**Background**

Body shops and foundries want one large robot to use several grippers and welding guns in turn. We need the robot side of an automatic tool changer: a plate that stays on the wrist, picks up parked tools and releases them without an operator. The tool half will be drawn afterwards to suit this plate.

**Goals**

- Carry tools of up to 1,000 kg, with emergency-stop peaks of 10,000 Nm in bending or torsion.
- Accept a tool parked 2.5 mm off sideways, and close a remaining gap of 0.8 mm itself.
- Bring the tool back within ±0.02 mm.
- Lock within 0.5 s.
- Keep the tool if air or current fails. No single valve or electrical fault may free it.
- Tell the controller whether the plate is open, locked on a tool or closed on nothing, and whether the tool is seated.
- Pass at least ten signals (24 V, 0.5 A), a separate four-wire circuit for the tool-stand sensor, and one air line that shuts when the tool leaves.
- Leave two sides free for later add-on modules.

**Constraints**

- 300 a year, at a factory cost of at most €4,000.
- At most 24 kg without the robot's screws; at most 80 mm from robot flange to tool seat; within 400 x 400 mm in plan, without cables.
- Robot flange to ISO 9409-1-200-12-M16: twelve M16 threads on a 200 mm circle, 125 mm centring recess, 12 mm dowel hole.
- Dry, filtered air at 6 bar, 10 bar at most, through a 6 mm tube; tool air through a G1/2 hose fitting. Current is 24 V DC.
- The robot's cables end in M23 (17 pins), M12 and M8 (4 pins each) plugs.
- Dust and weld spatter; up to 1,000 changes a day; service no more often than every three months.

# The design

**What 10,000 Nm does to a lock**

The payload is only 9.8 kN. The moment governs. A bent tool tips about the outer edge of its seat, so a wide seat and many locking points help. I take a seat edge at 120 mm radius and twelve locking points at 71.5 mm. The worst point then carries 10,000 x 0.1915 / (12 x 0.12² + 6 x 0.0715²) = 9.4 kN, plus 0.8 kN of payload: 10.2 kN along the axis. Torsion gives 10,000 / (12 x 0.0715) = 11.7 kN sideways at each point.

**Balls rather than hooks**

Four swinging hooks at 75 mm radius would each carry about 31 kN through a pivot pin, and would still need a separate centring fit. Balls in a collar lock and centre at once, and are cheap stock items. I choose twelve 19 mm balls in a collar of 150 mm outside and 130 mm inside. They stand out 6 mm into cavities in the tool, whose flanks should be at 45 degrees. The worst ball then sees 10.2 x 1.41 = 14.4 kN.

The collar's weak place is the bridge above each ball bore, 6.5 mm high and 10 mm thick before its lead-in chamfer. As a beam built in at both ends it sees 10,200 x 19 / (8 x 62 mm³), about 390 MPa. Six balls of the same size would double that to about 780 MPa, beyond the core of a case-hardening steel at roughly 700 MPa.

**Fast travel and a slow wedge in 20 mm**

A cam inside the collar pushes the balls out. A 5 degree ramp wedges well, but 6.2 mm of ball travel on it alone would need 6.2 / tan 5° = 71 mm of stroke, which the 80 mm height cannot hold. Each of the twelve tracks therefore has four parts. A 50 degree part throws the ball out, then comes a short parallel land, a 15 degree ramp that draws the tool in, and the 5 degree wedge. The stroke is 20 mm. With a tool, the piston stops 3 mm before its end, which leaves room for wear.

From land to wedge the ball moves 1.07 mm outward, so 45 degree flanks pull the tool in by as much.

**Holding without air**

A 150 mm piston gives 17,670 mm² x 0.6 MPa = 10.6 kN at 6 bar. A spring of that force alone would hold the tool safely, but the unlocking side, less its 60 mm rod, gives only 8.9 kN and could not push it back. So air does the clamping, and a small spring only keeps the cam in place. It is 50 mm outside, of 6 mm wire, and gives about 0.6 kN at the locked stop and 1.3 kN open.

Air and spring together wedge the balls with 11.3 / (tan 5° + 0.1) = 60 kN at a friction of 0.1. After friction at the flanks I expect a clamp of 40 to 50 kN.

The wedge holds itself only while friction exceeds tan 5° = 0.087, a thin margin under vibration. The land is the second line. If the cam creeps back, the balls there cannot push it along its axis, they still stand out 4.7 mm, and the spring holds the cam up.

**Steel where the load runs, aluminium elsewhere**

Collar and flange are one piece of 20MnCr5, the flange 25 mm thick. The twelve M16 x 75 robot screws pass through it, so tool load goes from ball to collar to flange to robot. The body is clamped between flange and robot, so it sees mainly pressure.

That allows a body of 7075 aluminium. It holds about 3 litres of metal: 8 kg in aluminium but 24 kg in steel, which is the whole allowance.

The cylinder is blind in the body. A through bore would need a sealed cover larger than the 125 mm spigot that has to sit there. Floor 7, stroke 20, piston 18 and flange 25 mm add up to 70 mm.

**Landing the tool**

Two 16 mm guide pins stand 40 mm high, 10 mm above the collar, so they enter first. Their 11 mm tips find a 17.6 mm bush from 3.3 mm off. They sit 185 degrees apart, so a tool turned by half a turn does not fit. The pins only lead; the balls centre.

The tool seats on the ground outer rim of the flange, 0.5 mm above the body. Three pads lie 0.05 mm lower and catch a tool that lands askew.

**Two valves, and knowing the state**

One valve could free a tool by a single fault. Unlocking air therefore passes two 5/2 valves in series, each with its own coil and pins. Without current, both return to lock. They sit on an aluminium manifold on one side of the body, under a stainless cover against spatter.

Two sensors beside the cylinder read a magnet on the piston and are taught their windows. Locked is 1 to 5 mm from the stop, so a plate closed on nothing reads differently. With one output each, though, neither would be on then, just as with a stalled piston. So I take sensors with two windows and two outputs, which the robot's four-pin M8 plugs can carry. The one for locked reports closed on nothing, within 0.5 mm of the stop, on its second output.

An air nozzle beside the rim could feel the tool, but it would need a pressure switch and a throttled feed, and would draw on the lock's air. I use an inductive sensor instead. It stands on a small plate over the cable way in one corner, 1 mm below the tool's seat, and switches at 1.5 mm on steel. It therefore goes off once the tool is about 0.5 mm away, and a tool that hangs 1.1 mm down on the land does not read as seated. The tool needs a steel face above it.

**Signals and tool air**

Seventeen spring contacts sit in a plastic block on another side: thirteen to the M23 socket and four to an M8 socket for the stand sensor. A spring-loaded poppet in one corner opens the tool air when the tool's nipple presses it in by 10 mm. The other two sides carry tapped holes and dowel holes for modules.

**Making 300 a year**

- Body: milled from plate, gun-drilled, honed and hard anodised. Inside corners are round and air ducts straight.
- Holder and cam: turned, ball bores and tracks milled, case-hardened, then ground. Both need grinding stock.
- Piston, pins, pads, sleeve and poppet: turned.
- Manifold, signal housing, sensor plate and pin block: milled. A mould for the block would not pay at this number.
- Cover: laser cut and bent.
- Springs: coiled. Gasket: laser cut.

Balls, screws, dowels, seals, valves, sensors, contacts, sockets and fittings are bought in catalogue sizes.

**Building it up**

1. Press pads and robot dowel into the body, screw in the guide pins, then lay in the holder seal and lock spring.
2. Fit rod seal and scraper in the holder, load the greased balls from inside the collar, put in the cam, push the piston through from behind and join the two with one M10 screw.
3. Lower this lock into the body. Two M10 screws draw it down on the spring; two dowels place it.
4. Add piston sensors, the seat sensor on its plate, air coupling, valve module and cover.
5. Solder the contacts' leads on the bench, close the signal module and screw it on.
6. Teach the piston sensors their windows and set the seat sensor to go off with the tool 0.5 mm away. Test for leaks, ball travel, continuity and holding without air.

**Check against the brief**

- 1,000 kg and 10,000 Nm: to be tested. The collar's bridge sees 390 of about 700 MPa, but notch and fatigue have still to be worked out; the ball contacts need a load test.
- Sideways error 2.5 mm: met, 3.3 mm at the pins. The collar then arrives up to 2.05 mm off and its own chamfer takes 2 mm, so the tool's ring needs a small lead-in. Gap 0.8 mm: met, 1.07 mm.
- Return within ±0.02 mm: not shown. Balls and cam have 0.05 mm of play a side; if a repeat test shows that wedging doesn't take it up, their fits must be closer.
- Locking in 0.5 s: to be tested. Stroke and hollow rod take 0.45 litre, or about 3 litres of free air, through a 6 mm tube and 4.5 mm valve ports. Tube length and valve flow must be checked against that 6 litres a second.
- Loss of air or current, single fault: to be tested. One valve alone sends no air to the unlocking side, but it can vent the locking side; spring, wedge and land must then hold the tool.
- State reports: to be tested. Open, locked and closed on nothing have an output each; none of them on means a stalled piston or a tool hanging on the land. The seat sensor tells whether the tool is seated.
- Signals: met, thirteen for ten, plus four; the contacts take 1 A against 0.5 A. Tool air shut-off: to be tested for leaks.
- Two free sides: met, though the tool-air hose leaves one of them at its corner.
- Mass: met, about 21 of 24 kg. Height: met, 70.5 of 80 mm. Plan: met, 354 x 353 mm within 400 x 400.
- Robot flange, air and plugs: met, with twelve M16 on 200 mm, 125 mm spigot and 12 mm dowel; 6 mm and G1/2 ports, valves for 10 bar; M23, M12 and M8 sockets.
- 1,000 changes a day in dust and spatter, three months between services: to be tested. Greasing is planned every six months or 250,000 changes.
- €4,000: not costed; the made parts need quotes before release. Stock balls, bought valves and the absence of moulds serve it.

These weak spots stay open:

- With the payload hanging, the clamp is used up at (40 to 50 − 9.8) kN x 0.12 m = 3,600 to 4,800 Nm at 6 bar. Above that the faces part elastically and the balls alone hold. If the buyer can't allow that in an emergency stop, the clamp must about double. The robot screws leave no room for so large a piston, and a second one behind it would need more than the 80 mm of height.
- If the cam creeps back to the land, the tool sags by about 1.1 mm. The robot must then stop on the seat sensor's signal, which the buyer has to confirm.
- The air inlet hangs 12 mm behind the robot face, beside the wrist, and the M12 and M23 plugs and the seat sensor's M8 plug reach there too. The wrist's outline has to be asked for.
- The lock can be serviced only with the plate off the robot. The buyer has yet to agree.

design.py (build123d, millimetres) builds the pieces and their assembly, and ends with product, the parts list, where each made piece names the folder of its shop programs. Its other words: bodies: what moves as one, the first standing still; joins: how the copies of a body hold; joints: a tree, each at 0 in the pose drawn; flexible: thin and springy; stops: copies that meet at the end of a range; followers: pushed along until they touch; springs: their two ends; order: each copy with the way it comes from, and how far; show: about six seconds of the product at work; stands: false if it is held, hung or bolted down; mounted: what a wall, door or bench holds; hosted: borne by the machine named in part_of; pushed: stays until it is moved on; part_of: the larger machine; carries: the load of its use; yearly: how many are made in a year; spec: the ratings, loads, sizes and flows of such a product; harnesses: wires and cables with their ends, holds and runs, cut to length. Part 1 of 2:

FILE: design.py
"""Robot-side plate of a pneumatic ball-lock tool changer for 1,000 kg, drawn locked.

Heights are counted from the body's tool face; the robot is below it.
"""
from math import cos, radians, sin, tan

from build123d import *


def polar(radius, angles):
    return [(radius * cos(radians(a)), radius * sin(radians(a))) for a in angles]


G1_8, G1_2 = 9.73, 20.96  # ISO 228 pipe threads
THREADS = {3: (0.5, 2.5), 4: (0.7, 3.3), 5: (0.8, 4.2), 6: (1, 5), 8: (1.25, 6.8), 10: (1.5, 8.5),  # pitch, tap drill
           16: (1.5, 14.5), 20: (1.5, 18.5), 26: (1.5, 24.5), G1_8: (0.907, 8.8), G1_2: (1.814, 19)}
FINE_M8 = 1  # pitch of the sensors and the M8 socket
RUN_OUT = 3  # pitches drilled below a thread
GLAND_W, GLAND_H, FACE_GLAND_H = 4, 2.6, 2.3  # O-ring grooves for 3 mm cord: 13% squeeze sliding, 23% at faces
PORT_GLAND_H = 1.15  # for 1.5 mm cord
PLAY = 0.05  # a side, off the shaft of a sliding fit
GAP = 0.25  # a side, round piston and rod, which touch no metal

# Robot flange, ISO 9409-1-200-12-M16
BOLT_R, BOLT_HOLE, BOLT_SINK, BOLT_SEAT, BOLT_L = 100, 17.5, 26, 16, 75
BOLTS = polar(BOLT_R, range(15, 360, 30))
DOWELS, DOWEL_D, DOWEL_L = polar(BOLT_R, (90, 270)), 12, 40
DOWEL_TIGHT, DOWEL_SLIP, DOWEL_SLOT = DOWEL_D - 0.02, DOWEL_D + 0.03, 0.4  # the holder's second hole is longer by the slot
ROBOT_DOWEL_L, ROBOT_DOWEL_H, VENT_D = 30, 20, 6
SPIGOT_D, SPIGOT_H = 124.98, 6  # 125 h7
FACE = BOLT_SEAT + BOLT_L  # the tool face above the screws' tips

# Body
HALF, BODY_T, FLAT, CORNER_R = 140, 70, 80, 40
EAR_X, EAR_Y, EAR_R, EAR_BLEND = 106, -110, 27, 12
OUTLINE = [(HALF, FLAT), (FLAT, HALF), (-FLAT, HALF), (-HALF, FLAT), (-HALF, -FLAT), (-FLAT, -HALF), (FLAT, -HALF),
           (EAR_X, EAR_Y), (HALF, EAR_Y)]
BAY_X, BAY_Y, BAY_Z, BAY_R = 99, -100, -19, 12  # room for the tool air fitting
NOTCH_ANGLE, NOTCH_FROM, NOTCH_W, NOTCH_H, NOTCH_R = 135, 127.5, 40, 11, 4
WAY_AT, WAY_L, WAY_W = 141.5, 24, 15  # cable way in the notch
NOTCH_TAPS = polar(140, (NOTCH_ANGLE - 6.5, NOTCH_ANGLE + 6.5))
MODULE_TAPS = {5: [(22, -19), (22, -48)], 6: [(48, -10), (48, -47)], 8: [(36, -31)]}  # half of a module face
MODULE_DOWELS, MODULE_DOWEL_D, TAP_H = [(22, -34), (46, -32)], 6, 14
EARTH_AT, SHORT_TAP_H = (-78, -7), 7

# Ball holder
FLANGE_D, FLANGE_T, SEAT_H = 240, 25, 0.5
RELIEF_R = (77, 111)  # the tool bears on the rim outside it
COLLAR_R, COLLAR_H, CAM_R, WEB_Z = 75, 30, 65, -12
LEAD_W, LEAD_H, WEB_R, COVE_Z, COVE_R = 2, 3.5, 0.8, 2.3, 1.5  # the cove at the collar's root holds its O-ring
ROD_R, ROD_GLAND_Z, SCRAPER_Z, SCRAPER_H = 30, -23.5, -17.5, 3.5
HOLDER_SCREWS, HOLDER_HOLE, HOLDER_SINK, HOLDER_SEAT, HOLDER_TAP_H = polar(BOLT_R, (120, 300)), 11, 18, 10, 28
PICK_AT, PICK_D, PICK_H = polar(77.5, [285]), 4, 2  # to lift the collar's O-ring
BALL_D, BALL_R, BALL_Z, BALL_ANGLES = 19, 71.5, 14, range(0, 360, 30)
BALL_BORE, LIP_FROM, LIP_ANGLE = 19.1, 72.8, 14  # the narrowed mouth keeps the ball in

# Cam
CAM_Z, CAM_TOP, DISH_R, DISH_H, DISH_BLEND, ROD_SEAT, ROD_SEAT_R = 9, 28, 50, 3, 1, 3, 0.8
STROKE, BALL_TRAVEL, TRACK_R, RAMP_BLEND, KNEE_BLEND = 20, 6.2, 9.75, 15, 11
# In locking, a ball is thrown out, crosses a parallel land, draws the tool in by 1 mm and is wedged.
# If the cam creeps back without air, the land stops it: the balls cannot push it there, and still hold the tool.
THROW_ANGLE, KNEE_Z, DRAW_ANGLE, DRAW_L, LOCK_ANGLE, LOCK_L = 50, 30, 15, 3, 5, 6
WEDGED = LOCK_L / 2  # with a tool (cavity flanks of 45 degrees) the piston stops this far short

# Cylinder, blind in the body
BORE_R, PISTON_T, BOSS_R, BOSS_H, ROD_HOLE = 75, 18, 35, 1, 10.5
PISTON_Z = -FLANGE_T - PISTON_T
FLOOR_Z = PISTON_Z - STROKE
PISTON_GLAND_Z, BAND_Z, BAND_T, MAGNET_Z, MAGNET_R, MAGNET_H = -32, -37.5, 1.5, -39, 68, 3
BAND_R = BORE_R - PLAY - BAND_T
HEAD_GLAND_R, FEED_R, FEED_H, MOUTH_H, MOUTH_ANGLE = 87, 83.5, 1.5, 1.5, 30
CLEAR = {3: 3.4, 4: 4.5, 5: 5.5, 6: 6.6}
SPRING_D, SPRING_WIRE, SPRING_POCKET, SPRING_Z, SEALING_RING_T = 50, 6, 52, (FLOOR_Z - 3, 4), 1.5
PORT_PITCH, DUCT_D, DUCT_Z = 10, 5, -51
LOCK_Y, LINK_Y, UNLOCK_Y = 1.5 * PORT_PITCH, -0.5 * PORT_PITCH, -1.5 * PORT_PITCH
RISER_AT, RISER_Z = (80, -9), DUCT_Z - 3
# The ducts slant in between two robot screws: mouth, aim, and length past the aim
DUCTS = [(Vector(HALF, LOCK_Y, DUCT_Z), Vector(BORE_R, 8, FLOOR_Z + 3), 2), (Vector(HALF, UNLOCK_Y, DUCT_Z), Vector(*RISER_AT, DUCT_Z), 0)]

# Two sensors measure the magnet's place and are taught their windows:
# locked within 2 of WEDGED, so neither on the drawing ramp nor shut on nothing; open within 0.5 of the floor
# The locked one has a second window and output, within 0.5 of the upper stop: shut on nothing
SENSOR_X, SENSOR_Y, SENSOR_D, SENSOR_HOLE, SENSOR_STUD = 40, 69, 5.5, 6, 12
SENSORS = [(SENSOR_X, MAGNET_Z - MAGNET_H / 2 - WEDGED), (-SENSOR_X, MAGNET_Z - MAGNET_H / 2 - STROKE)]

# Guide pins and seating pads
# The pins lead the tool in by bushes of 17.6; the balls then centre it in its twelve cavities and carry its torque
PINS, PIN_R, PIN_H, PIN_TIP_R, PIN_TAPER = polar(135, (35, 220)), 8, 40, 5.5, 20
PIN_KEY, PIN_KEY_H = 5, 6
PILOT_D, PILOT_L, STUD_L, STUD_TAP_H = 2 * PIN_R, 30, 48, 51
PADS, PAD_D, PAD_BORE, PAD_H = polar(130, (25, 155, 270)), 16, 6, 5
PAD_TOP = SEAT_H - 0.05  # the rim alone sets the tool's plane; the pads catch a tool that lands askew
# A proximity sensor tells that a tool is seated; its plate lies in the notch, over the cable way
SEAT_SENSOR_AT, SEAT_SENSOR_Z, SEAT_SENSOR_L, SEAT_NUT_H = polar(WAY_AT, [NOTCH_ANGLE])[0], -0.5, 60, 4
PLATE_W, PLATE_L, PLATE_T = 20, 39, 6

# Tool air coupling; its own heights are counted from the ledge
AIR_AT, LEDGE_H, LEDGE_W, LEDGE_ANGLE = (120, -77), 9, 40, -55
HEX_AF, HEX_H, NOSE_R, NOSE_H, THROAT_R = 28, 6, 8.5, 8, 10.5
SLEEVE_M, SLEEVE_L, SLEEVE_TAP_H, SLEEVE_NECK, SLEEVE_GLAND = 26, 12, 14.5, 2.65, 26.5
SLEEVE_LEAD = 0.7  # lead-in for the sleeve's O-ring, under the hexagon
WELL_D, WELL_H, STEM_D, STEM_L, POPPET_LIFT, POPPET_SEAT = 16, 43, 8, 46, 10, 3
POPPET_SPRING_D, POPPET_WIRE = 12, 1.5
NOSE_GLAND_R, NOSE_GLAND_Z, NOSE_GLAND_W = 9.6, 1, 2  # its O-ring seals on the poppet, then on the tool's nipple
AIR_PORT_Z, AIR_PORT_H = -41, 14.5

# Signal module
SIGNAL_W, SIGNAL_L, SIGNAL_R = 54, 48, 4
SIGNAL_Y = HALF + SIGNAL_L / 2
RIM_Z, RIM_W, RIM_BEVEL, DECK_Z, BLOCK_Z, MODULE_Z = 1, 2.5, 0.5, -5, -15, -58
BLOCK_SCREWS, BLOCK_SINK, BLOCK_SEAT = [(x, y) for x in (-18.5, 18.5) for y in (-12.5, 12.5)], 6, 3
CONTACT_D, CONTACT_PITCH, CONTACT_Y, CONTACT_L = 4, 6.5, -2.5, 16
PLACES = [(x, CONTACT_Y + CONTACT_PITCH * (k - (n - 1) / 2))
          for x, n in ((-11, 4), (-6, 5), (0, 5), (6, 5), (11, 4)) for k in range(n)]
CONTACTS = PLACES[4:5] + PLACES[7:]  # six places are spare
SPARES, SPARE_H = [p for p in PLACES if p not in CONTACTS], 7
ROOM_W, ROOM_L, ROOM_R, ROOM_Y, ROOM_Z = 30, 37, 7.5, -1, -55
GASKET_T, GASKET_SEAT, GASKET_RIM, GASKET_INSET = 1.5, 1, 1.5, 1.7
SIGNAL_SCREWS = [(x, z) for x in (-22, 22) for z in (-27, -48)]
SOCKET_Z, SIDE_SOCKET = -38, (10, -36)

# Valve module
HOOD_Y, HOOD_W, HOOD_X, HOOD_SLOPE, SHEET_T, BEND_R, RELIEF = -4.5, 120, 207, 5, 1.5, 1.5, 1
TAB_X, TAB_W, TAB_R, TAB_Z, TAB_GAP, KINK_X = 122, 77, 9, -4, 0.7, HALF + 0.5
TAB_SCREWS = [(131.5, HOOD_Y + y) for y in (-31.5, 31.5)]
HOOD_SCREWS, HOOD_HOLE = [(HOOD_Y + y, -44) for y in (-20, 20)], 6
MANIFOLD_W, MANIFOLD_TOP, FOOT_SINK, FOOT_SEAT = HOOD_W - 2 * SHEET_T - 1, -38, 11, 9  # it is the cover's floor
FOOT_SCREWS = [(HOOD_Y + y, -48) for y in (-50, 50)]
# Unlock air passes the outer valve, the link and the inner valve: both must switch to free the tool
VALVES = [(174, LOCK_Y - PORT_PITCH), (153, LINK_Y)]
VALVE_H, VALVE_PORT, SPOOL_Z, SPOOL_STROKE = 24, 4.5, 12, 7
VALVE_WAYS = [(0, k * PORT_PITCH) for k in range(-2, 3)]  # exhaust, out when switched, in, out at rest, exhaust
VALVE_HOLES = [(-7, -26), (7, 26)]
VALVE_PORTS, VALVE_SCREWS = ([(x + u, y + v) for x, y in VALVES for u, v in points] for points in (VALVE_WAYS, VALVE_HOLES))
OPEN_PORTS, SUPPLY, EXHAUSTS = VALVE_PORTS[:8], VALVES[0], [VALVE_PORTS[k] for k in (0, 4, 5)]
GALLERIES = {(y, DUCT_Z): VALVES[k][0] + DUCT_D / 2 - HALF for y, k in ((LOCK_Y, 0), (LINK_Y, 0), (UNLOCK_Y, 1))}  # the body shuts the link
VALVE_GLAND, DUCT_GLAND, INLET_H, COIL_SOCKET, COIL_STUD = 8, 9, 8.5, (196, -38), 22

# Each side of the body, with x along it and y up
FRONT, LEFT, RIGHT = Plane.XZ.offset(HALF), Plane((-HALF, 0, 0), (0, -1, 0), (-1, 0, 0)), Plane.YZ.offset(HALF)
REAR = Plane((0, HALF, 0), (-1, 0, 0), (0, 1, 0))
ON, UNDER = (Align.CENTER, Align.CENTER, Align.MIN), (Align.CENTER, Align.CENTER, Align.MAX)


def top(z):
    return Plane.XY.offset(z)


def underside(z):
    return Plane((0, 0, z), (1, 0, 0), (0, 0, -1))


def from_below(points):
    return [(x, -y) for x, y in points]


def both_sides(points):
    return [(side * x, y) for x, y in points for side in (-1, 1)]


def drilled(plane, points, d, depth):
    with Locations(plane), Locations(*points):
        Cylinder(d / 2, depth, align=UNDER, mode=Mode.SUBTRACT)


def thread_sizes(d, pitch=None):
    return (pitch, d - pitch) if pitch else THREADS[d]


def tapped(plane, points, d, depth, pitch=None):
    pitch, core = thread_sizes(d, pitch)
    drilled(plane, points, d, depth)
    drilled(plane, points, core, depth + RUN_OUT * pitch)


def body_outline():
    with BuildSketch() as outline:
        with BuildLine():
            FilletPolyline(*OUTLINE, radius=[CORNER_R] * 7 + [EAR_BLEND, EAR_R], close=True)
        make_face()
    return outline.sketch


def ledge_outline():
    with BuildSketch() as outline, Locations(Location(AIR_AT, LEDGE_ANGLE)), Locations((LEDGE_W / 2, 0)):
        SlotCenterToCenter(LEDGE_W, LEDGE_W)
    return outline.sketch


def bay_outline():
    with BuildSketch() as outline, Locations((BAY_X, BAY_Z)):
        RectangleRounded(BODY_T, BODY_T, BAY_R, align=(Align.MIN, Align.MAX))
    return outline.sketch


def notch_outline():
    with BuildSketch() as outline, PolarLocations(NOTCH_FROM + NOTCH_W / 2, 1, NOTCH_ANGLE):
        RectangleRounded(NOTCH_W, NOTCH_W, NOTCH_R)
    return outline.sketch


def way_outline():
    with BuildSketch() as outline, PolarLocations(WAY_AT, 1, NOTCH_ANGLE):
        SlotOverall(WAY_L, WAY_W, rotation=90)
    return outline.sketch


def tab_seat_outline():
    with BuildSketch() as outline, Locations((TAB_X - TAB_GAP, HOOD_Y)):
        RectangleRounded(4 * TAB_R, TAB_W + 2 * TAB_GAP, TAB_R + TAB_GAP, align=(Align.MIN, Align.CENTER))
    return outline.sketch


def make_body():
    with BuildPart() as body:
        extrude(body_outline(), -BODY_T)
        with Locations(top(-BODY_T)):
            Cylinder(SPIGOT_D / 2, SPIGOT_H, align=UNDER)
        chamfer(body.edges().sort_by(Axis.Z)[0], 1)
        # cylinder, under the seat of the ball holder
        drilled(top(0), [(0, 0)], FLANGE_D, FLANGE_T)
        drilled(top(-FLANGE_T), [(0, 0)], 2 * FEED_R, FEED_H)
        drilled(top(0), [(0, 0)], 2 * BORE_R, -FLOOR_Z)
        with Locations(top(-FLANGE_T - FEED_H)):
            Cone(BORE_R, BORE_R + MOUTH_H * tan(radians(MOUTH_ANGLE)), MOUTH_H, align=UNDER, mode=Mode.SUBTRACT)
        drilled(top(0), [(0, 0)], SPRING_POCKET, -SPRING_Z[0])
        with BuildSketch(top(-FLANGE_T)):
            Circle(HEAD_GLAND_R + GLAND_W / 2)
            Circle(HEAD_GLAND_R - GLAND_W / 2, mode=Mode.SUBTRACT)
        extrude(amount=-FACE_GLAND_H, mode=Mode.SUBTRACT)
        drilled(top(0), BOLTS, BOLT_HOLE, BODY_T)
        drilled(top(0), DOWELS, DOWEL_TIGHT, DOWEL_L + 1)
        drilled(top(ROBOT_DOWEL_H - BODY_T), DOWELS[:1], DOWEL_TIGHT, ROBOT_DOWEL_H)
        drilled(top(0), DOWELS, VENT_D, BODY_T)
        tapped(top(-FLANGE_T), HOLDER_SCREWS, 10, HOLDER_TAP_H)
        # lock duct to the room under the piston, unlock duct and riser to the room above it
        for mouth, aim, past in DUCTS:
            drilled(Plane(mouth, z_dir=mouth - aim).offset(1), [(0, 0)], DUCT_D, 1 + (aim - mouth).length + past)
        drilled(top(0), [RISER_AT], DUCT_D, -RISER_Z)
        # piston sensors
        drilled(REAR, SENSORS, SENSOR_HOLE, HALF - SENSOR_Y)
        tapped(REAR, SENSORS, 8, TAP_H, FINE_M8)
        # guide pins and pads
        drilled(top(0), PINS, PILOT_D, PILOT_L)
        tapped(top(0), PINS, 10, STUD_TAP_H)
        drilled(top(0), PADS, PAD_D, PAD_H)
        drilled(top(0), PADS, PAD_BORE, 2 * PAD_H)
        # tool air: ledge, valve well, and a G1/2 port (ISO 228) in the bay
        extrude(ledge_outline(), -LEDGE_H, mode=Mode.SUBTRACT)
        drilled(top(-LEDGE_H), [AIR_AT], SLEEVE_GLAND, SLEEVE_NECK)
        with Locations((*AIR_AT, -LEDGE_H)):
            Cone(SLEEVE_GLAND / 2, SLEEVE_GLAND / 2 + SLEEVE_LEAD * tan(radians(MOUTH_ANGLE)), SLEEVE_LEAD, align=UNDER, mode=Mode.SUBTRACT)
        tapped(top(-LEDGE_H), [AIR_AT], SLEEVE_M, SLEEVE_TAP_H)
        drilled(top(-LEDGE_H), [AIR_AT], WELL_D, WELL_H)
        drilled(top(-LEDGE_H), [AIR_AT], STEM_D, STEM_L + POPPET_LIFT)
        extrude(Plane.XZ.offset(-BAY_Y) * bay_outline(), HALF, mode=Mode.SUBTRACT)
        tapped(Plane.XZ.offset(-BAY_Y), [(AIR_AT[0], AIR_PORT_Z)], G1_2, AIR_PORT_H)
        # corner notch with its cable way
        extrude(notch_outline(), -NOTCH_H, mode=Mode.SUBTRACT)
        extrude(way_outline(), -BODY_T, mode=Mode.SUBTRACT)
        tapped(top(-NOTCH_H), NOTCH_TAPS, 3, SHORT_TAP_H)
        # valve module's seat
        extrude(tab_seat_outline(), TAB_Z, mode=Mode.SUBTRACT)
        tapped(top(TAB_Z), TAB_SCREWS, 4, TAP_H)
        tapped(RIGHT, FOOT_SCREWS, 6, TAP_H)
        # module faces
        tapped(REAR, SIGNAL_SCREWS, 5, TAP_H)
        for side in FRONT, LEFT:
            drilled(side, both_sides(MODULE_DOWELS), MODULE_DOWEL_D, TAP_H)
            for d, points in MODULE_TAPS.items():
                tapped(side, both_sides(points), d, TAP_H)
        tapped(FRONT, [EARTH_AT], 6, TAP_H)
    return body.part


HOLDER_OUTSIDE = [(COLLAR_R - LEAD_W, COLLAR_H), (COLLAR_R, COLLAR_H - LEAD_H), (COLLAR_R, SEAT_H),
                  (FLANGE_D / 2 - 0.1, SEAT_H), (FLANGE_D / 2 - 0.1, 1 - FLANGE_T), (FLANGE_D / 2 - 1.1, -FLANGE_T)]
HOLDER_INSIDE = [(CAM_R + 0.5, COLLAR_H), (CAM_R, COLLAR_H - 0.5), (CAM_R, WEB_Z), (ROD_R + GAP, WEB_Z), (ROD_R + GAP, -FLANGE_T)]
ROD_GLANDS = [(ROD_R + GLAND_H - PLAY, ROD_GLAND_Z), (ROD_R + SCRAPER_H, SCRAPER_Z)]


def make_ball_holder():
    with BuildPart() as ball_bore:
        with BuildSketch(top(BALL_Z)):
            r, end = BALL_BORE / 2, COLLAR_R + 1
            Polygon((DISH_R, 0), (end, 0), (end, r - (end - LIP_FROM) * tan(radians(LIP_ANGLE))), (LIP_FROM, r), (DISH_R, r), align=None)
        revolve(axis=Axis((0, 0, BALL_Z), (1, 0, 0)))
    with BuildPart() as holder:
        with BuildSketch(Plane.XZ):
            Polygon(*HOLDER_INSIDE, *HOLDER_OUTSIDE[::-1], align=None)
            fillet(vertices().sort_by_distance((CAM_R, WEB_Z))[0], WEB_R)
            with Locations(*ROD_GLANDS):
                Rectangle(GLAND_W, GLAND_W, align=(Align.MAX, Align.MIN), mode=Mode.SUBTRACT)
            with Locations((COLLAR_R, COVE_Z)):
                Circle(COVE_R, mode=Mode.SUBTRACT)
        revolve()
        with BuildSketch():
            Circle(RELIEF_R[1])
            Circle(RELIEF_R[0], mode=Mode.SUBTRACT)
        extrude(amount=SEAT_H, mode=Mode.SUBTRACT)
        with Locations(top(SEAT_H)):
            with Locations(*BOLTS):
                CounterBoreHole(BOLT_HOLE / 2, BOLT_SINK / 2, SEAT_H + BOLT_SEAT)
            with Locations(*HOLDER_SCREWS):
                CounterBoreHole(HOLDER_HOLE / 2, HOLDER_SINK / 2, SEAT_H + HOLDER_SEAT)
            with Locations(DOWELS[0]):
                Hole(DOWEL_SLIP / 2)
        with BuildSketch(), Locations(DOWELS[1]):
            SlotCenterToCenter(DOWEL_SLOT, DOWEL_SLIP, rotation=90)
        extrude(amount=-FLANGE_T, mode=Mode.SUBTRACT)
        drilled(top(SEAT_H), PICK_AT, PICK_D, PICK_H)
        with PolarLocations(0, len(BALL_ANGLES)):
            add(ball_bore, mode=Mode.SUBTRACT)
    return holder.part


# Middle line (r, z) of a ball track, upward: run-out, locking ramp, drawing ramp, land, throw
LOCKED_R = BALL_R + TRACK_R - BALL_D / 2
DRAWN_R = LOCKED_R - LOCK_L * tan(radians(LOCK_ANGLE))
LAND_R = DRAWN_R - DRAW_L * tan(radians(DRAW_ANGLE))
TRACK = [(LOCKED_R, CAM_Z - 1), (LOCKED_R, BALL_Z), (DRAWN_R, BALL_Z + LOCK_L), (LAND_R, BALL_Z + LOCK_L + DRAW_L), (LAND_R, KNEE_Z),
         (LAND_R - TRACK_R, KNEE_Z + TRACK_R / tan(radians(THROW_ANGLE)))]


def track_line():
    """The middle line, rounded over its crests; the land ends in a corner."""
    with BuildLine(Plane.XZ) as line:
        FilletPolyline(*TRACK[:4], radius=RAMP_BLEND)
        FilletPolyline(*TRACK[3:], radius=KNEE_BLEND)
    return Wire(line.line.edges())


def make_cam():
    with BuildPart() as track:
        with BuildSketch(top(CAM_Z - 1)), Locations((LOCKED_R, 0)):
            Circle(TRACK_R)
        sweep(path=track_line(), transition=Transition.ROUND)
    with BuildPart() as cam:
        with BuildSketch(top(CAM_Z)):
            Circle(CAM_R - PLAY)
        extrude(amount=CAM_TOP - CAM_Z)
        drilled(top(CAM_TOP), [(0, 0)], 2 * DISH_R, DISH_H)
        fillet(cam.edges(Select.LAST).filter_by(GeomType.CIRCLE), DISH_BLEND)
        drilled(underside(CAM_Z), [(0, 0)], 2 * ROD_R, ROD_SEAT)
        fillet(cam.edges(Select.LAST).sort_by(Axis.Z)[-1], ROD_SEAT_R)
        Hole(10 / 2)  # M10 for the piston screw
        with PolarLocations(0, len(BALL_ANGLES)):
            add(track, mode=Mode.SUBTRACT)
    return cam.part


PISTON_FRONT = [(ROD_R - 1, CAM_Z + ROD_SEAT), (ROD_R - PLAY, CAM_Z + ROD_SEAT - 1.5), (ROD_R - PLAY, -FLANGE_T), (BOSS_R, -FLANGE_T),
                (BOSS_R, -FLANGE_T - BOSS_H), (BORE_R - 0.6, -FLANGE_T - BOSS_H), (BORE_R - GAP, -FLANGE_T - BOSS_H - 0.5),
                (BORE_R - GAP, MAGNET_Z)]
PISTON_BACK = [(BOSS_R, PISTON_Z), (BOSS_R, PISTON_Z + BOSS_H), (MAGNET_R - PLAY, PISTON_Z + BOSS_H), (MAGNET_R - PLAY, MAGNET_Z)]
PISTON_GLANDS = [(BORE_R - GLAND_H, PISTON_GLAND_Z), (BAND_R, BAND_Z)]


def make_piston():  # the spring stands in its hollow rod
    with BuildPart() as piston:
        with BuildSketch(Plane.XZ):
            Polygon((0, PISTON_Z), *PISTON_BACK, *PISTON_FRONT[::-1], (0, CAM_Z + ROD_SEAT), align=None)
            with Locations(*PISTON_GLANDS):
                Rectangle(GLAND_H, GLAND_W, align=Align.MIN, mode=Mode.SUBTRACT)
        revolve()
        with Locations(underside(PISTON_Z)):
            CounterBoreHole(ROD_HOLE / 2, SPRING_POCKET / 2, SPRING_Z[1] - PISTON_Z)
    return piston.part


SHANK_R = PIN_R - 0.005  # h6
PIN_STUD = [(4, -STUD_L), (5, 1 - STUD_L), (5, -PILOT_L), (PIN_R - 0.5, -PILOT_L), (SHANK_R, 0.5 - PILOT_L), (SHANK_R, 0)]
PIN_NOSE = [(PIN_TIP_R, PIN_H), (SHANK_R, PIN_H - PIN_TAPER), (SHANK_R, 0)]
STUD_RELIEF_R, STUD_RELIEF_W = 3.9, 3.15


def make_guide_pin():
    with BuildPart() as pin:
        with BuildSketch(Plane.XZ):
            Polygon((0, -STUD_L), *PIN_STUD[:-1], *PIN_NOSE[1::-1], (0, PIN_H), align=None)
            with Locations((STUD_RELIEF_R, -PILOT_L)):
                Rectangle(PIN_R, STUD_RELIEF_W, align=(Align.MIN, Align.MAX), mode=Mode.SUBTRACT)
        revolve()
        with BuildSketch(top(PIN_H)):
            RegularPolygon(PIN_KEY / 2, 6, major_radius=False)
        extrude(amount=-PIN_KEY_H, mode=Mode.SUBTRACT)
        drilled(top(PIN_H), [(0, 0)], PIN_KEY + 0.1, PIN_KEY_H + 3)
    return pin.part


def ring_outside(d):
    """Outer side (r, z) of a ring that is pressed into a seat of d, lead-in first."""
    return [(d / 2 - 0.3, -PAD_H), (d / 2 + 0.02, 0.8 - PAD_H), (d / 2 + 0.02, PAD_TOP)]


def pressed_ring(d, bore):
    with BuildPart() as ring:
        with BuildSketch(Plane.XZ):
            Polygon((bore / 2, -PAD_H), *ring_outside(d), (bore / 2, PAD_TOP), align=None)
        revolve()
    return ring.part


def make_seating_pad():
    return pressed_ring(PAD_D, PAD_BORE)


def plate_outline():
    with BuildSketch() as outline, PolarLocations(WAY_AT, 1, NOTCH_ANGLE):
        RectangleRounded(PLATE_W, PLATE_L, NOTCH_R)
    return outline.sketch


def make_sensor_plate():
    with BuildPart() as plate:
        extrude(top(-NOTCH_H) * plate_outline(), PLATE_T)
        drilled(top(0), [SEAT_SENSOR_AT], 8, NOTCH_H)  # M8 x 1
        drilled(top(0), NOTCH_TAPS, CLEAR[3], NOTCH_H)
    return plate.part


SLEEVE_OUTSIDE = [(SLEEVE_M / 2 - 1, -SLEEVE_L), (SLEEVE_M / 2, 1 - SLEEVE_L), (SLEEVE_M / 2, 0), (15.8, 0), (15.8, HEX_H - 0.5),
                  (15, HEX_H)]
SLEEVE_INSIDE = [(THROAT_R, -SLEEVE_L), (THROAT_R, -2), (NOSE_R, 0), (NOSE_R, HEX_H - 2), (THROAT_R, HEX_H)]


def make_coupling_sleeve():
    with BuildPart() as sleeve:
        with BuildSketch(Plane.XZ):
            Polygon(*SLEEVE_OUTSIDE, *SLEEVE_INSIDE[::-1], align=None)
            with Locations((SLEEVE_M / 2, -SLEEVE_NECK / 2)):
                Rectangle(2, SLEEVE_NECK, mode=Mode.SUBTRACT)
            with Locations((NOSE_GLAND_R, NOSE_GLAND_Z)):
                Rectangle(2, NOSE_GLAND_W, align=(Align.MAX, Align.MIN), mode=Mode.SUBTRACT)
        revolve()
        with BuildSketch():
            RegularPolygon(HEX_AF / 2, 6, major_radius=False)
        extrude(amount=SLEEVE_L, both=True, mode=Mode.INTERSECT)
    return sleeve.part


POPPET_STEM = [(STEM_D / 2 - 0.6, -STEM_L), (STEM_D / 2 - 0.1, 0.5 - STEM_L), (STEM_D / 2 - 0.1, -POPPET_SEAT), (NOSE_R + 1, -POPPET_SEAT)]
POPPET_NOSE = [(NOSE_R - 0.6, NOSE_H), (NOSE_R - 0.1, NOSE_H - 1), (NOSE_R - 0.1, 0.1), (NOSE_R + 1, -1)]


def make_poppet():  # shuts off the tool air until the tool's nipple presses it in
    with BuildPart() as poppet:
        with BuildSketch(Plane.XZ):
            Polygon((0, -STEM_L), *POPPET_STEM, *POPPET_NOSE[::-1], (0, NOSE_H), align=None)
        revolve()
    return poppet.part


def tube(outer, inner, length):
    with BuildPart() as part:
        Cylinder(outer / 2, length, align=ON)
        Hole(inner / 2)
    return part.part


def make_lock_spring():  # envelope of the coil
    return tube(SPRING_D, SPRING_D - 2 * SPRING_WIRE, SPRING_Z[1] - SPRING_Z[0])


def make_poppet_spring():  # envelope of the coil
    return tube(POPPET_SPRING_D, POPPET_SPRING_D - 2 * POPPET_WIRE, WELL_H - POPPET_SEAT)


def room_outline():
    with BuildSketch() as outline, Locations((0, ROOM_Y)):
        RectangleRounded(ROOM_W, ROOM_L, ROOM_R)
    return outline.sketch


def block_outline(inset=0):
    with BuildSketch() as outline:
        RectangleRounded(SIGNAL_W - 2 * inset, SIGNAL_L - 2 * inset, SIGNAL_R - inset)
    return outline.sketch


def make_block_gasket():  # closed-cell foam, drawn free; the block's rim stops it at a third squeezed
    with BuildPart() as gasket:
        extrude(block_outline(GASKET_INSET), GASKET_T)
        extrude(room_outline(), GASKET_T, mode=Mode.SUBTRACT)
        drilled(top(GASKET_T), BLOCK_SCREWS, CLEAR[3], GASKET_T)
    return gasket.part


def make_signal_housing():
    inner, outer = Plane.XZ.offset(SIGNAL_L / 2), REAR.offset(SIGNAL_L / 2 - HALF)
    with BuildPart() as housing:
        with BuildSketch(top(MODULE_Z)):
            RectangleRounded(SIGNAL_W, SIGNAL_L, 1)
        extrude(amount=BLOCK_Z - MODULE_Z)
        extrude(room_outline(), ROOM_Z, mode=Mode.SUBTRACT)
        tapped(top(BLOCK_Z), BLOCK_SCREWS, 3, SHORT_TAP_H)
        drilled(inner, SIGNAL_SCREWS, CLEAR[5], SIGNAL_L)
        drilled(outer, [(0, SOCKET_Z)], 20, TAP_H)  # M20 x 1.5
        drilled(Plane.YZ.offset(SIGNAL_W / 2), [SIDE_SOCKET], 8, SIGNAL_W / 2)  # M8 x 1
    return housing.part


def make_pin_block():
    with BuildPart() as block:
        with BuildSketch(top(BLOCK_Z)):
            RectangleRounded(SIGNAL_W, SIGNAL_L, SIGNAL_R)
        extrude(amount=RIM_Z - BLOCK_Z)
        with BuildSketch(top(DECK_Z)):
            RectangleRounded(SIGNAL_W - 2 * RIM_W, SIGNAL_L - 2 * RIM_W, RIM_W)
        extrude(amount=RIM_Z - DECK_Z, mode=Mode.SUBTRACT)
        chamfer(block.faces().sort_by(Axis.Z)[-1].edges(), RIM_BEVEL)
        extrude(top(BLOCK_Z) * block_outline(GASKET_RIM), GASKET_SEAT, mode=Mode.SUBTRACT)
        with Locations(*CONTACTS):
            Hole(CONTACT_D / 2)
        drilled(top(DECK_Z), SPARES, CONTACT_D, SPARE_H)
        with Locations(top(DECK_Z)), Locations(*BLOCK_SCREWS):
            CounterBoreHole(CLEAR[3] / 2, BLOCK_SINK / 2, BLOCK_SEAT)
    return block.part


def manifold_outline():
    with BuildSketch() as outline, Locations((HALF, HOOD_Y)):
        RectangleRounded(HOOD_X - HALF, MANIFOLD_W, 1, align=(Align.MIN, Align.CENTER))
    return outline.sketch


def make_manifold():
    end = Plane.YZ.offset(HOOD_X)
    with BuildPart() as manifold:
        extrude(top(MODULE_Z) * manifold_outline(), MANIFOLD_TOP - MODULE_Z)
        drilled(top(MANIFOLD_TOP), OPEN_PORTS, VALVE_PORT, MANIFOLD_TOP - DUCT_Z)
        drilled(top(MANIFOLD_TOP), VALVE_PORTS, VALVE_GLAND, PORT_GLAND_H)
        tapped(top(MANIFOLD_TOP), VALVE_SCREWS, 3, SHORT_TAP_H)
        drilled(top(MANIFOLD_TOP), [COIL_SOCKET], 16, MANIFOLD_TOP - MODULE_Z)  # M16 x 1.5
        tapped(underside(MODULE_Z), from_below([SUPPLY, *EXHAUSTS]), G1_8, INLET_H)
        for mouth, length in GALLERIES.items():
            drilled(RIGHT.offset(length), [mouth], DUCT_D, length)
        drilled(RIGHT.offset(PORT_GLAND_H), GALLERIES, DUCT_GLAND, PORT_GLAND_H)
        drilled(end, FOOT_SCREWS, CLEAR[6], HOOD_X - HALF)
        drilled(end, FOOT_SCREWS, FOOT_SINK, FOOT_SEAT)
        tapped(end, HOOD_SCREWS, 5, TAP_H)
    return manifold.part


ROOF = Plane((KINK_X, HOOD_Y, TAB_Z)).rotated((0, HOOD_SLOPE, 0))  # the valve cover's underside
ROOF_L = (HOOD_X - KINK_X) / cos(radians(HOOD_SLOPE))
EAVE_Z = ROOF.from_local_coords((ROOF_L, 0)).Z
ROOF_HALF = HOOD_W / 2 - SHEET_T - BEND_R
FOLD_END = ROOF_L - BEND_R - RELIEF
END_HALF = HOOD_W / 2 - SHEET_T - 0.5


def cheek_corners():
    """A side flap of the valve cover, from the outer end of its fold round to the inner one."""
    outer, inner = (ROOF.from_local_coords((u, 0, -BEND_R)) for u in (FOLD_END, RELIEF))
    end, step = HOOD_X + SHEET_T, outer.Z - RELIEF
    return [(outer.X, outer.Z), (outer.X, step), (end, step), (end, MODULE_Z), (inner.X, MODULE_Z), (inner.X, inner.Z)]


def make_valve_cover():
    with BuildPart() as cover:
        # tab, roof and end flap
        with BuildSketch(Plane.XZ.offset(-HOOD_Y)):
            with BuildLine():
                FilletPolyline((TAB_X, TAB_Z), (KINK_X, TAB_Z), (HOOD_X, EAVE_Z), (HOOD_X, MODULE_Z), radius=BEND_R)
                offset(amount=SHEET_T, side=Side.LEFT)
            make_face()
        extrude(amount=ROOF_HALF, both=True)
        with BuildSketch(Plane((0, HOOD_Y, 0))):
            with Locations((TAB_X, 0)):
                RectangleRounded(TAB_W, TAB_W, TAB_R, align=(Align.MIN, Align.CENTER))
            with Locations((KINK_X + RELIEF, 0)):
                Rectangle(HOOD_W, HOOD_W, align=(Align.MIN, Align.CENTER))
        extrude(amount=-BODY_T, mode=Mode.INTERSECT)
        with BuildSketch(Plane.YZ.offset(HOOD_X)), Locations((HOOD_Y, MODULE_Z)):
            Rectangle(2 * END_HALF, EAVE_Z - BEND_R - RELIEF - MODULE_Z, align=(Align.CENTER, Align.MIN))
        extrude(amount=SHEET_T)
        # side flaps
        with BuildSketch(Plane(ROOF.from_local_coords((RELIEF, 0, -BEND_R)), (0, 1, 0), ROOF.x_dir)):
            SlotCenterToCenter(2 * ROOF_HALF, 2 * (BEND_R + SHEET_T))
            SlotCenterToCenter(2 * ROOF_HALF, 2 * BEND_R, mode=Mode.SUBTRACT)
            split(bisect_by=Plane.ZX)
        extrude(amount=FOLD_END - RELIEF)
        with BuildSketch(*[Plane.XZ.offset(side * (HOOD_W - SHEET_T) / 2 - HOOD_Y) for side in (-1, 1)]):
            Polygon(*cheek_corners(), align=None)
        extrude(amount=SHEET_T / 2, both=True)
        drilled(top(0), TAB_SCREWS, CLEAR[4], -TAB_Z)
        drilled(Plane.YZ.offset(HOOD_X + SHEET_T), HOOD_SCREWS, HOOD_HOLE, SHEET_T)
    return cover.part


# Bought parts
CAP_HEADS = {3: (5.5, 2.5), 5: (8.5, 4), 6: (10, 5), 10: (16, 8), 16: (24, 14)}  # ISO 4762: head, key


def turned(*profile, key=0, key_depth=0):
    """A round part from its half section (r, z), with a hexagon socket in its top."""
    with BuildPart() as part:
        with BuildSketch(Plane.XZ):
            Polygon(*profile, align=None)
        revolve()
        if key:
            with BuildSketch(top(max(z for _, z in profile))):
                RegularPolygon(key / 2, 6, major_radius=False)
            extrude(amount=-key_depth, mode=Mode.SUBTRACT)
    return part.part


def make_cap_screw(d, length):
    head, key = CAP_HEADS[d]
    return turned((0, -length), (d / 2, -length), (d / 2, 0), (head / 2, 0), (head / 2, 0.94 * d), (head / 2 - 0.06 * d, d), (0, d),
                  key=key, key_depth=0.55 * d)


def make_tab_screw():
    with BuildPart() as screw:
        Cylinder(3.8, 2.2, align=ON)
        fillet(screw.edges().sort_by(Axis.Z)[-1], 1.9)
        Cylinder(2, 10, align=UNDER)
        with BuildSketch(top(2.2)):
            RegularPolygon(1.25, 6, major_radius=False)
        extrude(amount=-1.4, mode=Mode.SUBTRACT)
    return screw.part


def make_dowel(length):
    r = DOWEL_D / 2 + 0.006  # m6
    return turned((0, -length), (r - 0.7, -length), (r, 2.5 - length), (r, -0.6), (r - 0.6, 0), (3, 0), (3, -12), (0, -12))


def make_sealing_lip():
    half = [(5.35, 0.45), (5.6, -0.22), (5.8, -0.22), (6.3, 0)]
    return turned(*half, *[(r, SEALING_RING_T - z) for r, z in half[::-1]])


def make_contact_barrel():
    r = CONTACT_D / 2 + 0.04
    barb = [(r, -6), (r + 0.06, -5), (r, -5)]
    return turned((0, -CONTACT_L), (1, -CONTACT_L), (1, -12), (r, -12), *barb, (r, 0), (2.3, 0), (2.3, 0.4), (1.25, 0.4), (1.25, -8), (0, -8))


def make_contact_plunger():
    with BuildPart() as plunger:
        with Locations((0, 0, 2.4)):
            Cylinder(2.3, 2.6, align=ON)
            fillet(plunger.edges().sort_by(Axis.Z)[-1], 2.1)
            Cylinder(1.2, 8, align=UNDER)
    return plunger.part


def make_fitting(thread, stud, flats, nose, length, bore, blind=False):
    """A screw-in part: stud, hexagon and round nose."""
    with BuildPart() as fitting:
        Cylinder(thread / 2, stud, align=UNDER)
        Cylinder(nose / 2, length, align=ON)
        with BuildSketch():
            RegularPolygon(flats / 2, 6, major_radius=False)
        extrude(amount=flats / 4)
        drilled(top(length), [(0, 0)], bore, length - 3 if blind else length + stud)
    return fitting.part


def make_sensor():
    with BuildPart() as sensor:
        add(make_fitting(8, SENSOR_STUD, 13, 8, 14, 5.5, blind=True))
        Cylinder(SENSOR_D / 2, HALF - SENSOR_Y - 1, align=UNDER)
    return sensor.part


def make_seat_sensor():
    """Proximity sensor with its lock nut; its face looks up, its plug toward the robot."""
    with BuildPart() as sensor:
        Cylinder(4, SEAT_SENSOR_L, align=UNDER)
        with BuildSketch(top(PLATE_T - NOTCH_H - SEAT_SENSOR_Z)):
            RegularPolygon(13 / 2, 6, major_radius=False)
        extrude(amount=SEAT_NUT_H)
        drilled(underside(-SEAT_SENSOR_L), [(0, 0)], 5.5, 11)
    return sensor.part


def make_signal_socket():
    """Angled M23 socket; its mouth looks toward the robot."""
    with BuildPart() as socket:
        Box(28, 28, 25, align=ON)
        fillet(socket.edges().filter_by(Axis.Z), 2)
        Cylinder(10, 6, align=UNDER)
        with Locations(Plane((0, -14, 13), z_dir=(0, -1, 0))):
            Cylinder(11.5, 20, align=ON)
            Cylinder(10, 20, align=ON, mode=Mode.SUBTRACT)
    return socket.part


def make_valve():
    """Sub-base 5/2 valve, its coil toward -y."""
    with BuildPart() as valve:
        Box(20, 70, VALVE_H, align=ON)
        with Locations((0, -46, SPOOL_Z)):
            Box(18, 22, 20)
        drilled(Plane.XZ.offset(32.5), [(0, SPOOL_Z)], 8, 65)
        drilled(underside(0), VALVE_WAYS, VALVE_PORT, SPOOL_Z)
        drilled(top(VALVE_H), VALVE_HOLES, CLEAR[3], VALVE_H)
    return valve.part


def make_valve_spool():
    with BuildPart() as spool:
        with Locations((0, 0, SPOOL_STROKE / 2)):
            Cylinder(2, 58)
            with Locations(*[(0, 0, z) for z in (-27.75, -PORT_PITCH, PORT_PITCH, 27.75)]):
                Cylinder(3.98, 2.5)
    return spool.part


def at(x, y, z):
    return [x, y, FACE + z]


def on(plane, points):
    return [Pos(0, 0, FACE) * plane.location * Pos(*point) for point in points]

if __name__ == "__main__":
    face, ledge, signal = Pos(at(0, 0, 0)), Pos(at(*AIR_AT, -LEDGE_H)), Pos(at(0, SIGNAL_Y, 0))
    flip, deck = Rot(180, 0, 0), Plane((0, SIGNAL_Y, DECK_Z))
    head = Pos(at(0, 0, SPRING_Z[1] - SEALING_RING_T))
    assembly = Compound(children=[
        face * make_body(),  # Body-1
        face * make_ball_holder(),  # Ball holder-1
        face * make_cam(),  # Cam-1
        face * make_piston(),  # Piston-1
        *on(top(BALL_Z), polar(BALL_R, BALL_ANGLES)) * Sphere(BALL_D / 2),  # Ball
        face * Pos(Z=SPRING_Z[0]) * make_lock_spring(),  # Lock spring-1
        face * Pos(Z=MAGNET_Z - MAGNET_H) * tube(148, 2 * MAGNET_R, MAGNET_H),  # Magnet ring-1
        head * tube(16, 12.6, SEALING_RING_T),  # Sealing ring-1
        head * make_sealing_lip(),  # Sealing lip-1
        head * flip * make_cap_screw(10, 20),  # Piston screw-1
        face * Pos(Z=PISTON_GLAND_Z + GLAND_W / 2) * Torus(73.75, 1.5),  # Piston seal-1
        face * Pos(Z=BAND_Z) * tube(2 * (BAND_R + BAND_T), 2 * BAND_R, GLAND_W),  # Guide band-1
        face * Pos(Z=ROD_GLAND_Z + GLAND_W / 2) * Torus(31.25, 1.5),  # Rod seal-1
        face * Pos(Z=SCRAPER_Z) * tube(2 * (ROD_R + SCRAPER_H), 2 * (ROD_R - PLAY), GLAND_W),  # Rod scraper-1
        face * Pos(Z=-FLANGE_T - FACE_GLAND_H / 2) * Torus(87.5, 1.5),  # Holder seal-1
        face * Pos(Z=COVE_Z) * Torus(74.5, 1),  # Collar ring-1
        *on(top(-BOLT_SEAT), BOLTS) * make_cap_screw(16, BOLT_L),  # Robot screw
        *on(top(-HOLDER_SEAT), HOLDER_SCREWS) * make_cap_screw(10, 40),  # Holder screw
        *on(top(0), DOWELS) * make_dowel(DOWEL_L),  # Holder dowel
        face * Pos(*DOWELS[0], ROBOT_DOWEL_H - BODY_T - ROBOT_DOWEL_L) * flip * make_dowel(ROBOT_DOWEL_L),  # Robot dowel-1
        *on(top(0), PINS) * make_guide_pin(),  # Guide pin
        *on(top(0), PADS) * make_seating_pad(),  # Seating pad
        face * make_sensor_plate(),  # Sensor plate-1
        face * Pos(*SEAT_SENSOR_AT, SEAT_SENSOR_Z) * make_seat_sensor(),  # Seat sensor-1
        *on(top(PLATE_T - NOTCH_H), NOTCH_TAPS) * make_cap_screw(3, 12),  # Plate screw
        *on(REAR, SENSORS) * make_sensor(),  # Piston sensor
        ledge * Rot(Z=30) * make_coupling_sleeve(),  # Coupling sleeve-1
        ledge * make_poppet(),  # Poppet-1
        ledge * Pos(Z=-WELL_H) * make_poppet_spring(),  # Poppet spring-1
        ledge * Pos(Z=NOSE_GLAND_Z + NOSE_GLAND_W / 2) * Torus(9, 0.75),  # Poppet seal-1
        ledge * Pos(Z=-SLEEVE_NECK / 2) * Torus(12.6, 0.75),  # Sleeve seal-1
        signal * make_signal_housing(),  # Signal housing-1
        signal * Pos(Z=BLOCK_Z) * make_block_gasket(),  # Block gasket-1
        signal * make_pin_block(),  # Pin block-1
        *on(deck, CONTACTS) * make_contact_barrel(),  # Contact barrel
        *on(deck, CONTACTS) * make_contact_plunger(),  # Contact plunger
        *on(deck.offset(-BLOCK_SEAT), BLOCK_SCREWS) * make_cap_screw(3, 12),  # Block screw
        *on(REAR.offset(SIGNAL_L), SIGNAL_SCREWS) * make_cap_screw(5, 60),  # Housing screw
        *on(REAR.offset(SIGNAL_L), [(0, SOCKET_Z)]) * make_signal_socket(),  # Signal socket
        signal * Pos(SIGNAL_W / 2, *SIDE_SOCKET) * Rot(Y=90) * make_fitting(8, SENSOR_STUD, 10, 8, 11, 5.5, blind=True),  # Sensor socket-1
        face * make_manifold(),  # Manifold-1
        *on(RIGHT.offset(PORT_GLAND_H / 2), GALLERIES) * Torus(3.75, 0.75),  # Port seal
        *on(Plane.YZ.offset(HOOD_X - FOOT_SEAT), FOOT_SCREWS) * make_cap_screw(6, 70),  # Manifold screw
        *on(top(MANIFOLD_TOP), VALVES) * make_valve(),  # Valve
        *on(top(MANIFOLD_TOP + SPOOL_Z), VALVES) * (Rot(X=-90) * make_valve_spool()),  # Valve spool
        *on(top(MANIFOLD_TOP - PORT_GLAND_H / 2), VALVE_PORTS) * Torus(3.25, 0.75),  # Valve seal
        *on(top(MANIFOLD_TOP + VALVE_H), VALVE_SCREWS) * make_cap_screw(3, 30),  # Valve screw
        face * Pos(*SUPPLY, MODULE_Z) * flip * make_fitting(G1_8, 6, 13, 12, 24, 6),  # Inlet filter-1
        *on(underside(MODULE_Z), from_below(EXHAUSTS)) * make_fitting(G1_8, 6, 12, 10, 14, 5),  # Silencer
        face * Pos(*COIL_SOCKET, MODULE_Z) * flip * make_fitting(16, COIL_STUD, 19, 12, 14, 8.2, blind=True),  # Coil socket-1
        face * make_valve_cover(),  # Valve cover-1
        *on(top(TAB_Z + SHEET_T), TAB_SCREWS) * make_tab_screw(),  # Tab screw
        *on(Plane.YZ.offset(HOOD_X + SHEET_T), HOOD_SCREWS) * make_cap_screw(5, 12),  # Flap screw
    ])


def copies(name, places):
    return [f"{name}-{k}" for k in range(1, len(places) + 1)]


def put(names, way, travel=100):
    return {"put": [names] if isinstance(names, str) else names, "from": way, "travel": travel}


def slide(name, moves, where, axis, span, **more):
    return {"name": name, "type": "slide", "on": "frame", "moves": moves, "at": where, "axis": axis, "range": span, **more}


def thread(d, start, end, male=True, pitch=None):
    return {"male": male, "d": d, "pitch": thread_sizes(d, pitch)[0], "from": start, "to": end}


def screw_in(name, d, stud, grams, finish="nickel", pitch=None):
    return {"bought": name, "material": "brass", "finish": finish, "grams": grams, "threads": [thread(d, [0, 0, 0], [0, 0, -stud], pitch=pitch)]}


def contact_harness(name, socket, where, out, pins, contacts, length):
    """A socket's leads, soldered to the tails of these contacts before the module is shut."""
    return {"name": name, "after": "Block gasket-1",
            "ends": {"robot": {"on": socket, "by": "lead", "at": where, "out": out,
                               "pins": {str(n): list(Vector(where) + Vector(pin)) for n, pin in enumerate(pins, 1)}},
                     **{f"pin{k}": {"on": f"Contact barrel-{k}", "by": "solder", "at": at(x, SIGNAL_Y + y, DECK_Z - CONTACT_L), "out": DOWN}
                        for k, (x, y) in contacts}},
            "runs": [["robot", length, at(9 if x > 0 else -9, SIGNAL_Y + y / 2 - 5, ROOM_Z + 8), f"pin{k}"] for k, (x, y) in contacts],
            "wires": [[f"S{k}", f"robot.{n}", f"pin{k}.1", f"AWG26 {COLOURS[n - 1]} PTFE", 1] for n, (k, _) in enumerate(contacts, 1)]}


def coil_harness(k, pins, *run):
    """A valve's own leads, soldered to its two pins of the coil socket."""
    (x, y), cups = VALVES[k - 1], Vector(at(*COIL_SOCKET, MODULE_Z + COIL_STUD))
    return {"name": f"Valve coil {k}", "after": "Valve screw-1",
            "ends": {"coil": {"on": f"Valve-{k}", "by": "lead", "at": at(x + 9, y - 52, MANIFOLD_TOP + SPOOL_Z), "out": EAST, "row": UP, "pitch": 3},
                     "robot": {"on": "Coil socket-1", "by": "solder", "at": list(cups), "out": UP,
                               "pins": {str(n): list(cups + M12_PINS[n - 1]) for n in pins}}},
            "runs": [["coil", *run, "robot"]],
            "wires": [[f"UNLOCK{k}", "coil.1", f"robot.{pins[0]}", "AWG24 red", 0.05],
                      [f"RETURN{k}", "coil.2", f"robot.{pins[1]}", "AWG24 black", 0.05]]}


UP, DOWN, EAST, WEST, NORTH, SOUTH = [0, 0, 1], [0, 0, -1], [1, 0, 0], [-1, 0, 0], [0, 1, 0], [0, -1, 0]
BALLS = list(enumerate(polar(1, BALL_ANGLES), 1))
PINOUT = list(enumerate(CONTACTS, 1))
VALVE = "pneumatic solenoid valve 5/2, sub-base, spring return, with leads, 24 V DC 1 W, 10 bar"
CONTACT = "spring contact pin 4 mm, barbed press-in barrel, solder cup, 60 V 1 A"
PULL_DOWEL = "hardened dowel pin 12 m6 x {} with M6 puller thread, ISO 8735"
BONDED_SEAL = "bonded seal M10, 10.7 x 16 x 1.5, nitrile, 400 bar"
M12_PINS, M23_PINS = polar(2.5, range(45, 360, 90)), polar(6.5, range(0, 360, 30)) + polar(3, range(0, 360, 72))
COLOURS = "white brown green yellow grey pink blue red black violet grey-pink red-blue white-green".split()  # DIN 47100
INLET = at(*SUPPLY, MODULE_Z - 20)
SWITCHED, AT_REST = ({"valve 1": place, "valve 2": place} for place in (-SPOOL_STROKE, 0))

product = {
    "name": "Robot tool changer, robot side",
    "yearly": 300,
    "pieces": {
        "Body": {"folder": "body", "material": "aluminium 7075-T6", "finish": "#625f53 anodised aluminium",
                 "threads": [*[thread(10, [*p, -PILOT_L], [*p, -STUD_TAP_H], False) for p in PINS],
                             thread(SLEEVE_M, [*AIR_AT, -LEDGE_H], [*AIR_AT, -LEDGE_H - SLEEVE_TAP_H], False)]},
        "Ball holder": {"folder": "ball_holder", "material": "case-hardening steel 20MnCr5", "finish": "blackened steel"},
        "Cam": {"folder": "lock_cam", "material": "case-hardening steel 20MnCr5", "finish": "blackened steel"},
        "Piston": {"folder": "piston", "material": "aluminium 7075-T6", "finish": "grey anodised aluminium"},
        "Lock spring": {"folder": "lock_spring", "material": "spring steel", "finish": "blackened steel"},
        "Guide pin": {"folder": "guide_pin", "material": "case-hardening steel 16MnCr5", "finish": "blackened steel",
                      "threads": [thread(10, [0, 0, -PILOT_L - STUD_RELIEF_W], [0, 0, -STUD_L])]},
        "Seating pad": {"folder": "seating_pad", "material": "stainless steel 420", "finish": "stainless steel"},
        "Sensor plate": {"folder": "sensor_plate", "material": "aluminium 6061-T6", "finish": "aluminium"},
        "Coupling sleeve": {"folder": "coupling_sleeve", "material": "stainless steel 303", "finish": "stainless steel",
                            "threads": [thread(SLEEVE_M, [0, 0, -SLEEVE_NECK], [0, 0, -SLEEVE_L])]},
        "Poppet": {"folder": "poppet", "material": "acetal (POM)", "finish": "#e8cf12 plastic"},
        "Poppet spring": {"folder": "poppet_spring", "material": "stainless steel 304", "finish": "stainless steel"},
        "Signal housing": {"folder": "signal_housing", "material": "aluminium 6061-T6", "finish": "aluminium"},
        "Pin block": {"folder": "pin_block", "material": "PA6-GF30", "finish": "black plastic"},
        "Block gasket": {"folder": "block_gasket", "material": "foam", "finish": "black rubber"},
        "Manifold": {"folder": "manifold", "material": "aluminium 6061-T6", "finish": "aluminium"},
        "Valve cover": {"folder": "valve_cover", "material": "stainless steel 304", "finish": "brushed stainless steel"},
        "Ball": {"bought": "BALL 19", "finish": "chrome"},
        "Magnet ring": {"bought": "plastic-bonded piston magnet ring 148 x 136 x 3", "material": "ferrite", "finish": "black plastic", "grams": 29},
        "Sealing ring": {"bought": BONDED_SEAL, "material": "zinc steel", "finish": "zinc steel", "grams": 0.9},
        "Sealing lip": {"bought": BONDED_SEAL, "material": "rubber", "finish": "black", "grams": 0.1},
        "Piston screw": {"bought": "ISO4762 M10x20", "finish": "blackened steel"},
        "Piston seal": {"bought": "ORING 144.5x3"},
        "Guide band": {"bought": "slit piston guide band 150 x 147 x 4", "material": "PTFE", "finish": "brown plastic", "grams": 8, "flexible": True},
        "Rod seal": {"bought": "ORING 59.5x3"},
        "Rod scraper": {"bought": "scraper ring 60 x 67 x 4", "material": "rubber PU", "finish": "blue plastic", "grams": 3},
        "Holder seal": {"bought": "ORING 172x3"},
        "Collar ring": {"bought": "ORING 147x2"},
        "Poppet seal": {"bought": "ORING 16.5x1.5"},
        "Sleeve seal": {"bought": "ORING 23.7x1.5"},
        "Port seal": {"bought": "ORING 6x1.5"},
        "Valve seal": {"bought": "ORING 5x1.5"},
        "Robot screw": {"bought": "ISO4762 M16x75", "finish": "zinc steel", "hosted": True},
        "Holder screw": {"bought": "ISO4762 M10x40", "finish": "zinc steel"},
        "Manifold screw": {"bought": "ISO4762 M6x70", "finish": "zinc steel"},
        "Housing screw": {"bought": "ISO4762 M5x60", "finish": "zinc steel"},
        "Flap screw": {"bought": "ISO4762 M5x12", "finish": "zinc steel"},
        "Block screw": {"bought": "ISO4762 M3x12", "finish": "zinc steel"},
        "Valve screw": {"bought": "ISO4762 M3x30", "finish": "zinc steel"},
        "Plate screw": {"bought": "ISO4762 M3x12", "finish": "zinc steel"},
        "Tab screw": {"bought": "ISO7380 M4x10", "finish": "zinc steel"},
        "Holder dowel": {"bought": PULL_DOWEL.format(DOWEL_L), "material": "hardened steel, 60 HRC",
                         "finish": "blackened steel", "grams": 32},
        "Robot dowel": {"bought": PULL_DOWEL.format(ROBOT_DOWEL_L), "material": "hardened steel, 60 HRC",
                        "finish": "ground steel", "grams": 24},
        "Piston sensor": screw_in("magnetic position sensor M8x1, probe 5.5 x 70, two windows taught by IO-Link, two PNP outputs 24 V, plug M8 with 4 pins",
                                  8, SENSOR_STUD, 22, pitch=FINE_M8),
        "Seat sensor": screw_in("inductive proximity sensor M8x1, 60 long, flush, 1.5 mm on steel, PNP 24 V, plug M8 with 4 pins, with lock nut",
                                8, 45, 15, pitch=FINE_M8),
        "Contact barrel": {"bought": CONTACT, "material": "brass", "finish": "gold", "grams": 1},
        "Contact plunger": {"bought": CONTACT, "material": "beryllium copper", "finish": "gold", "grams": 0.5},
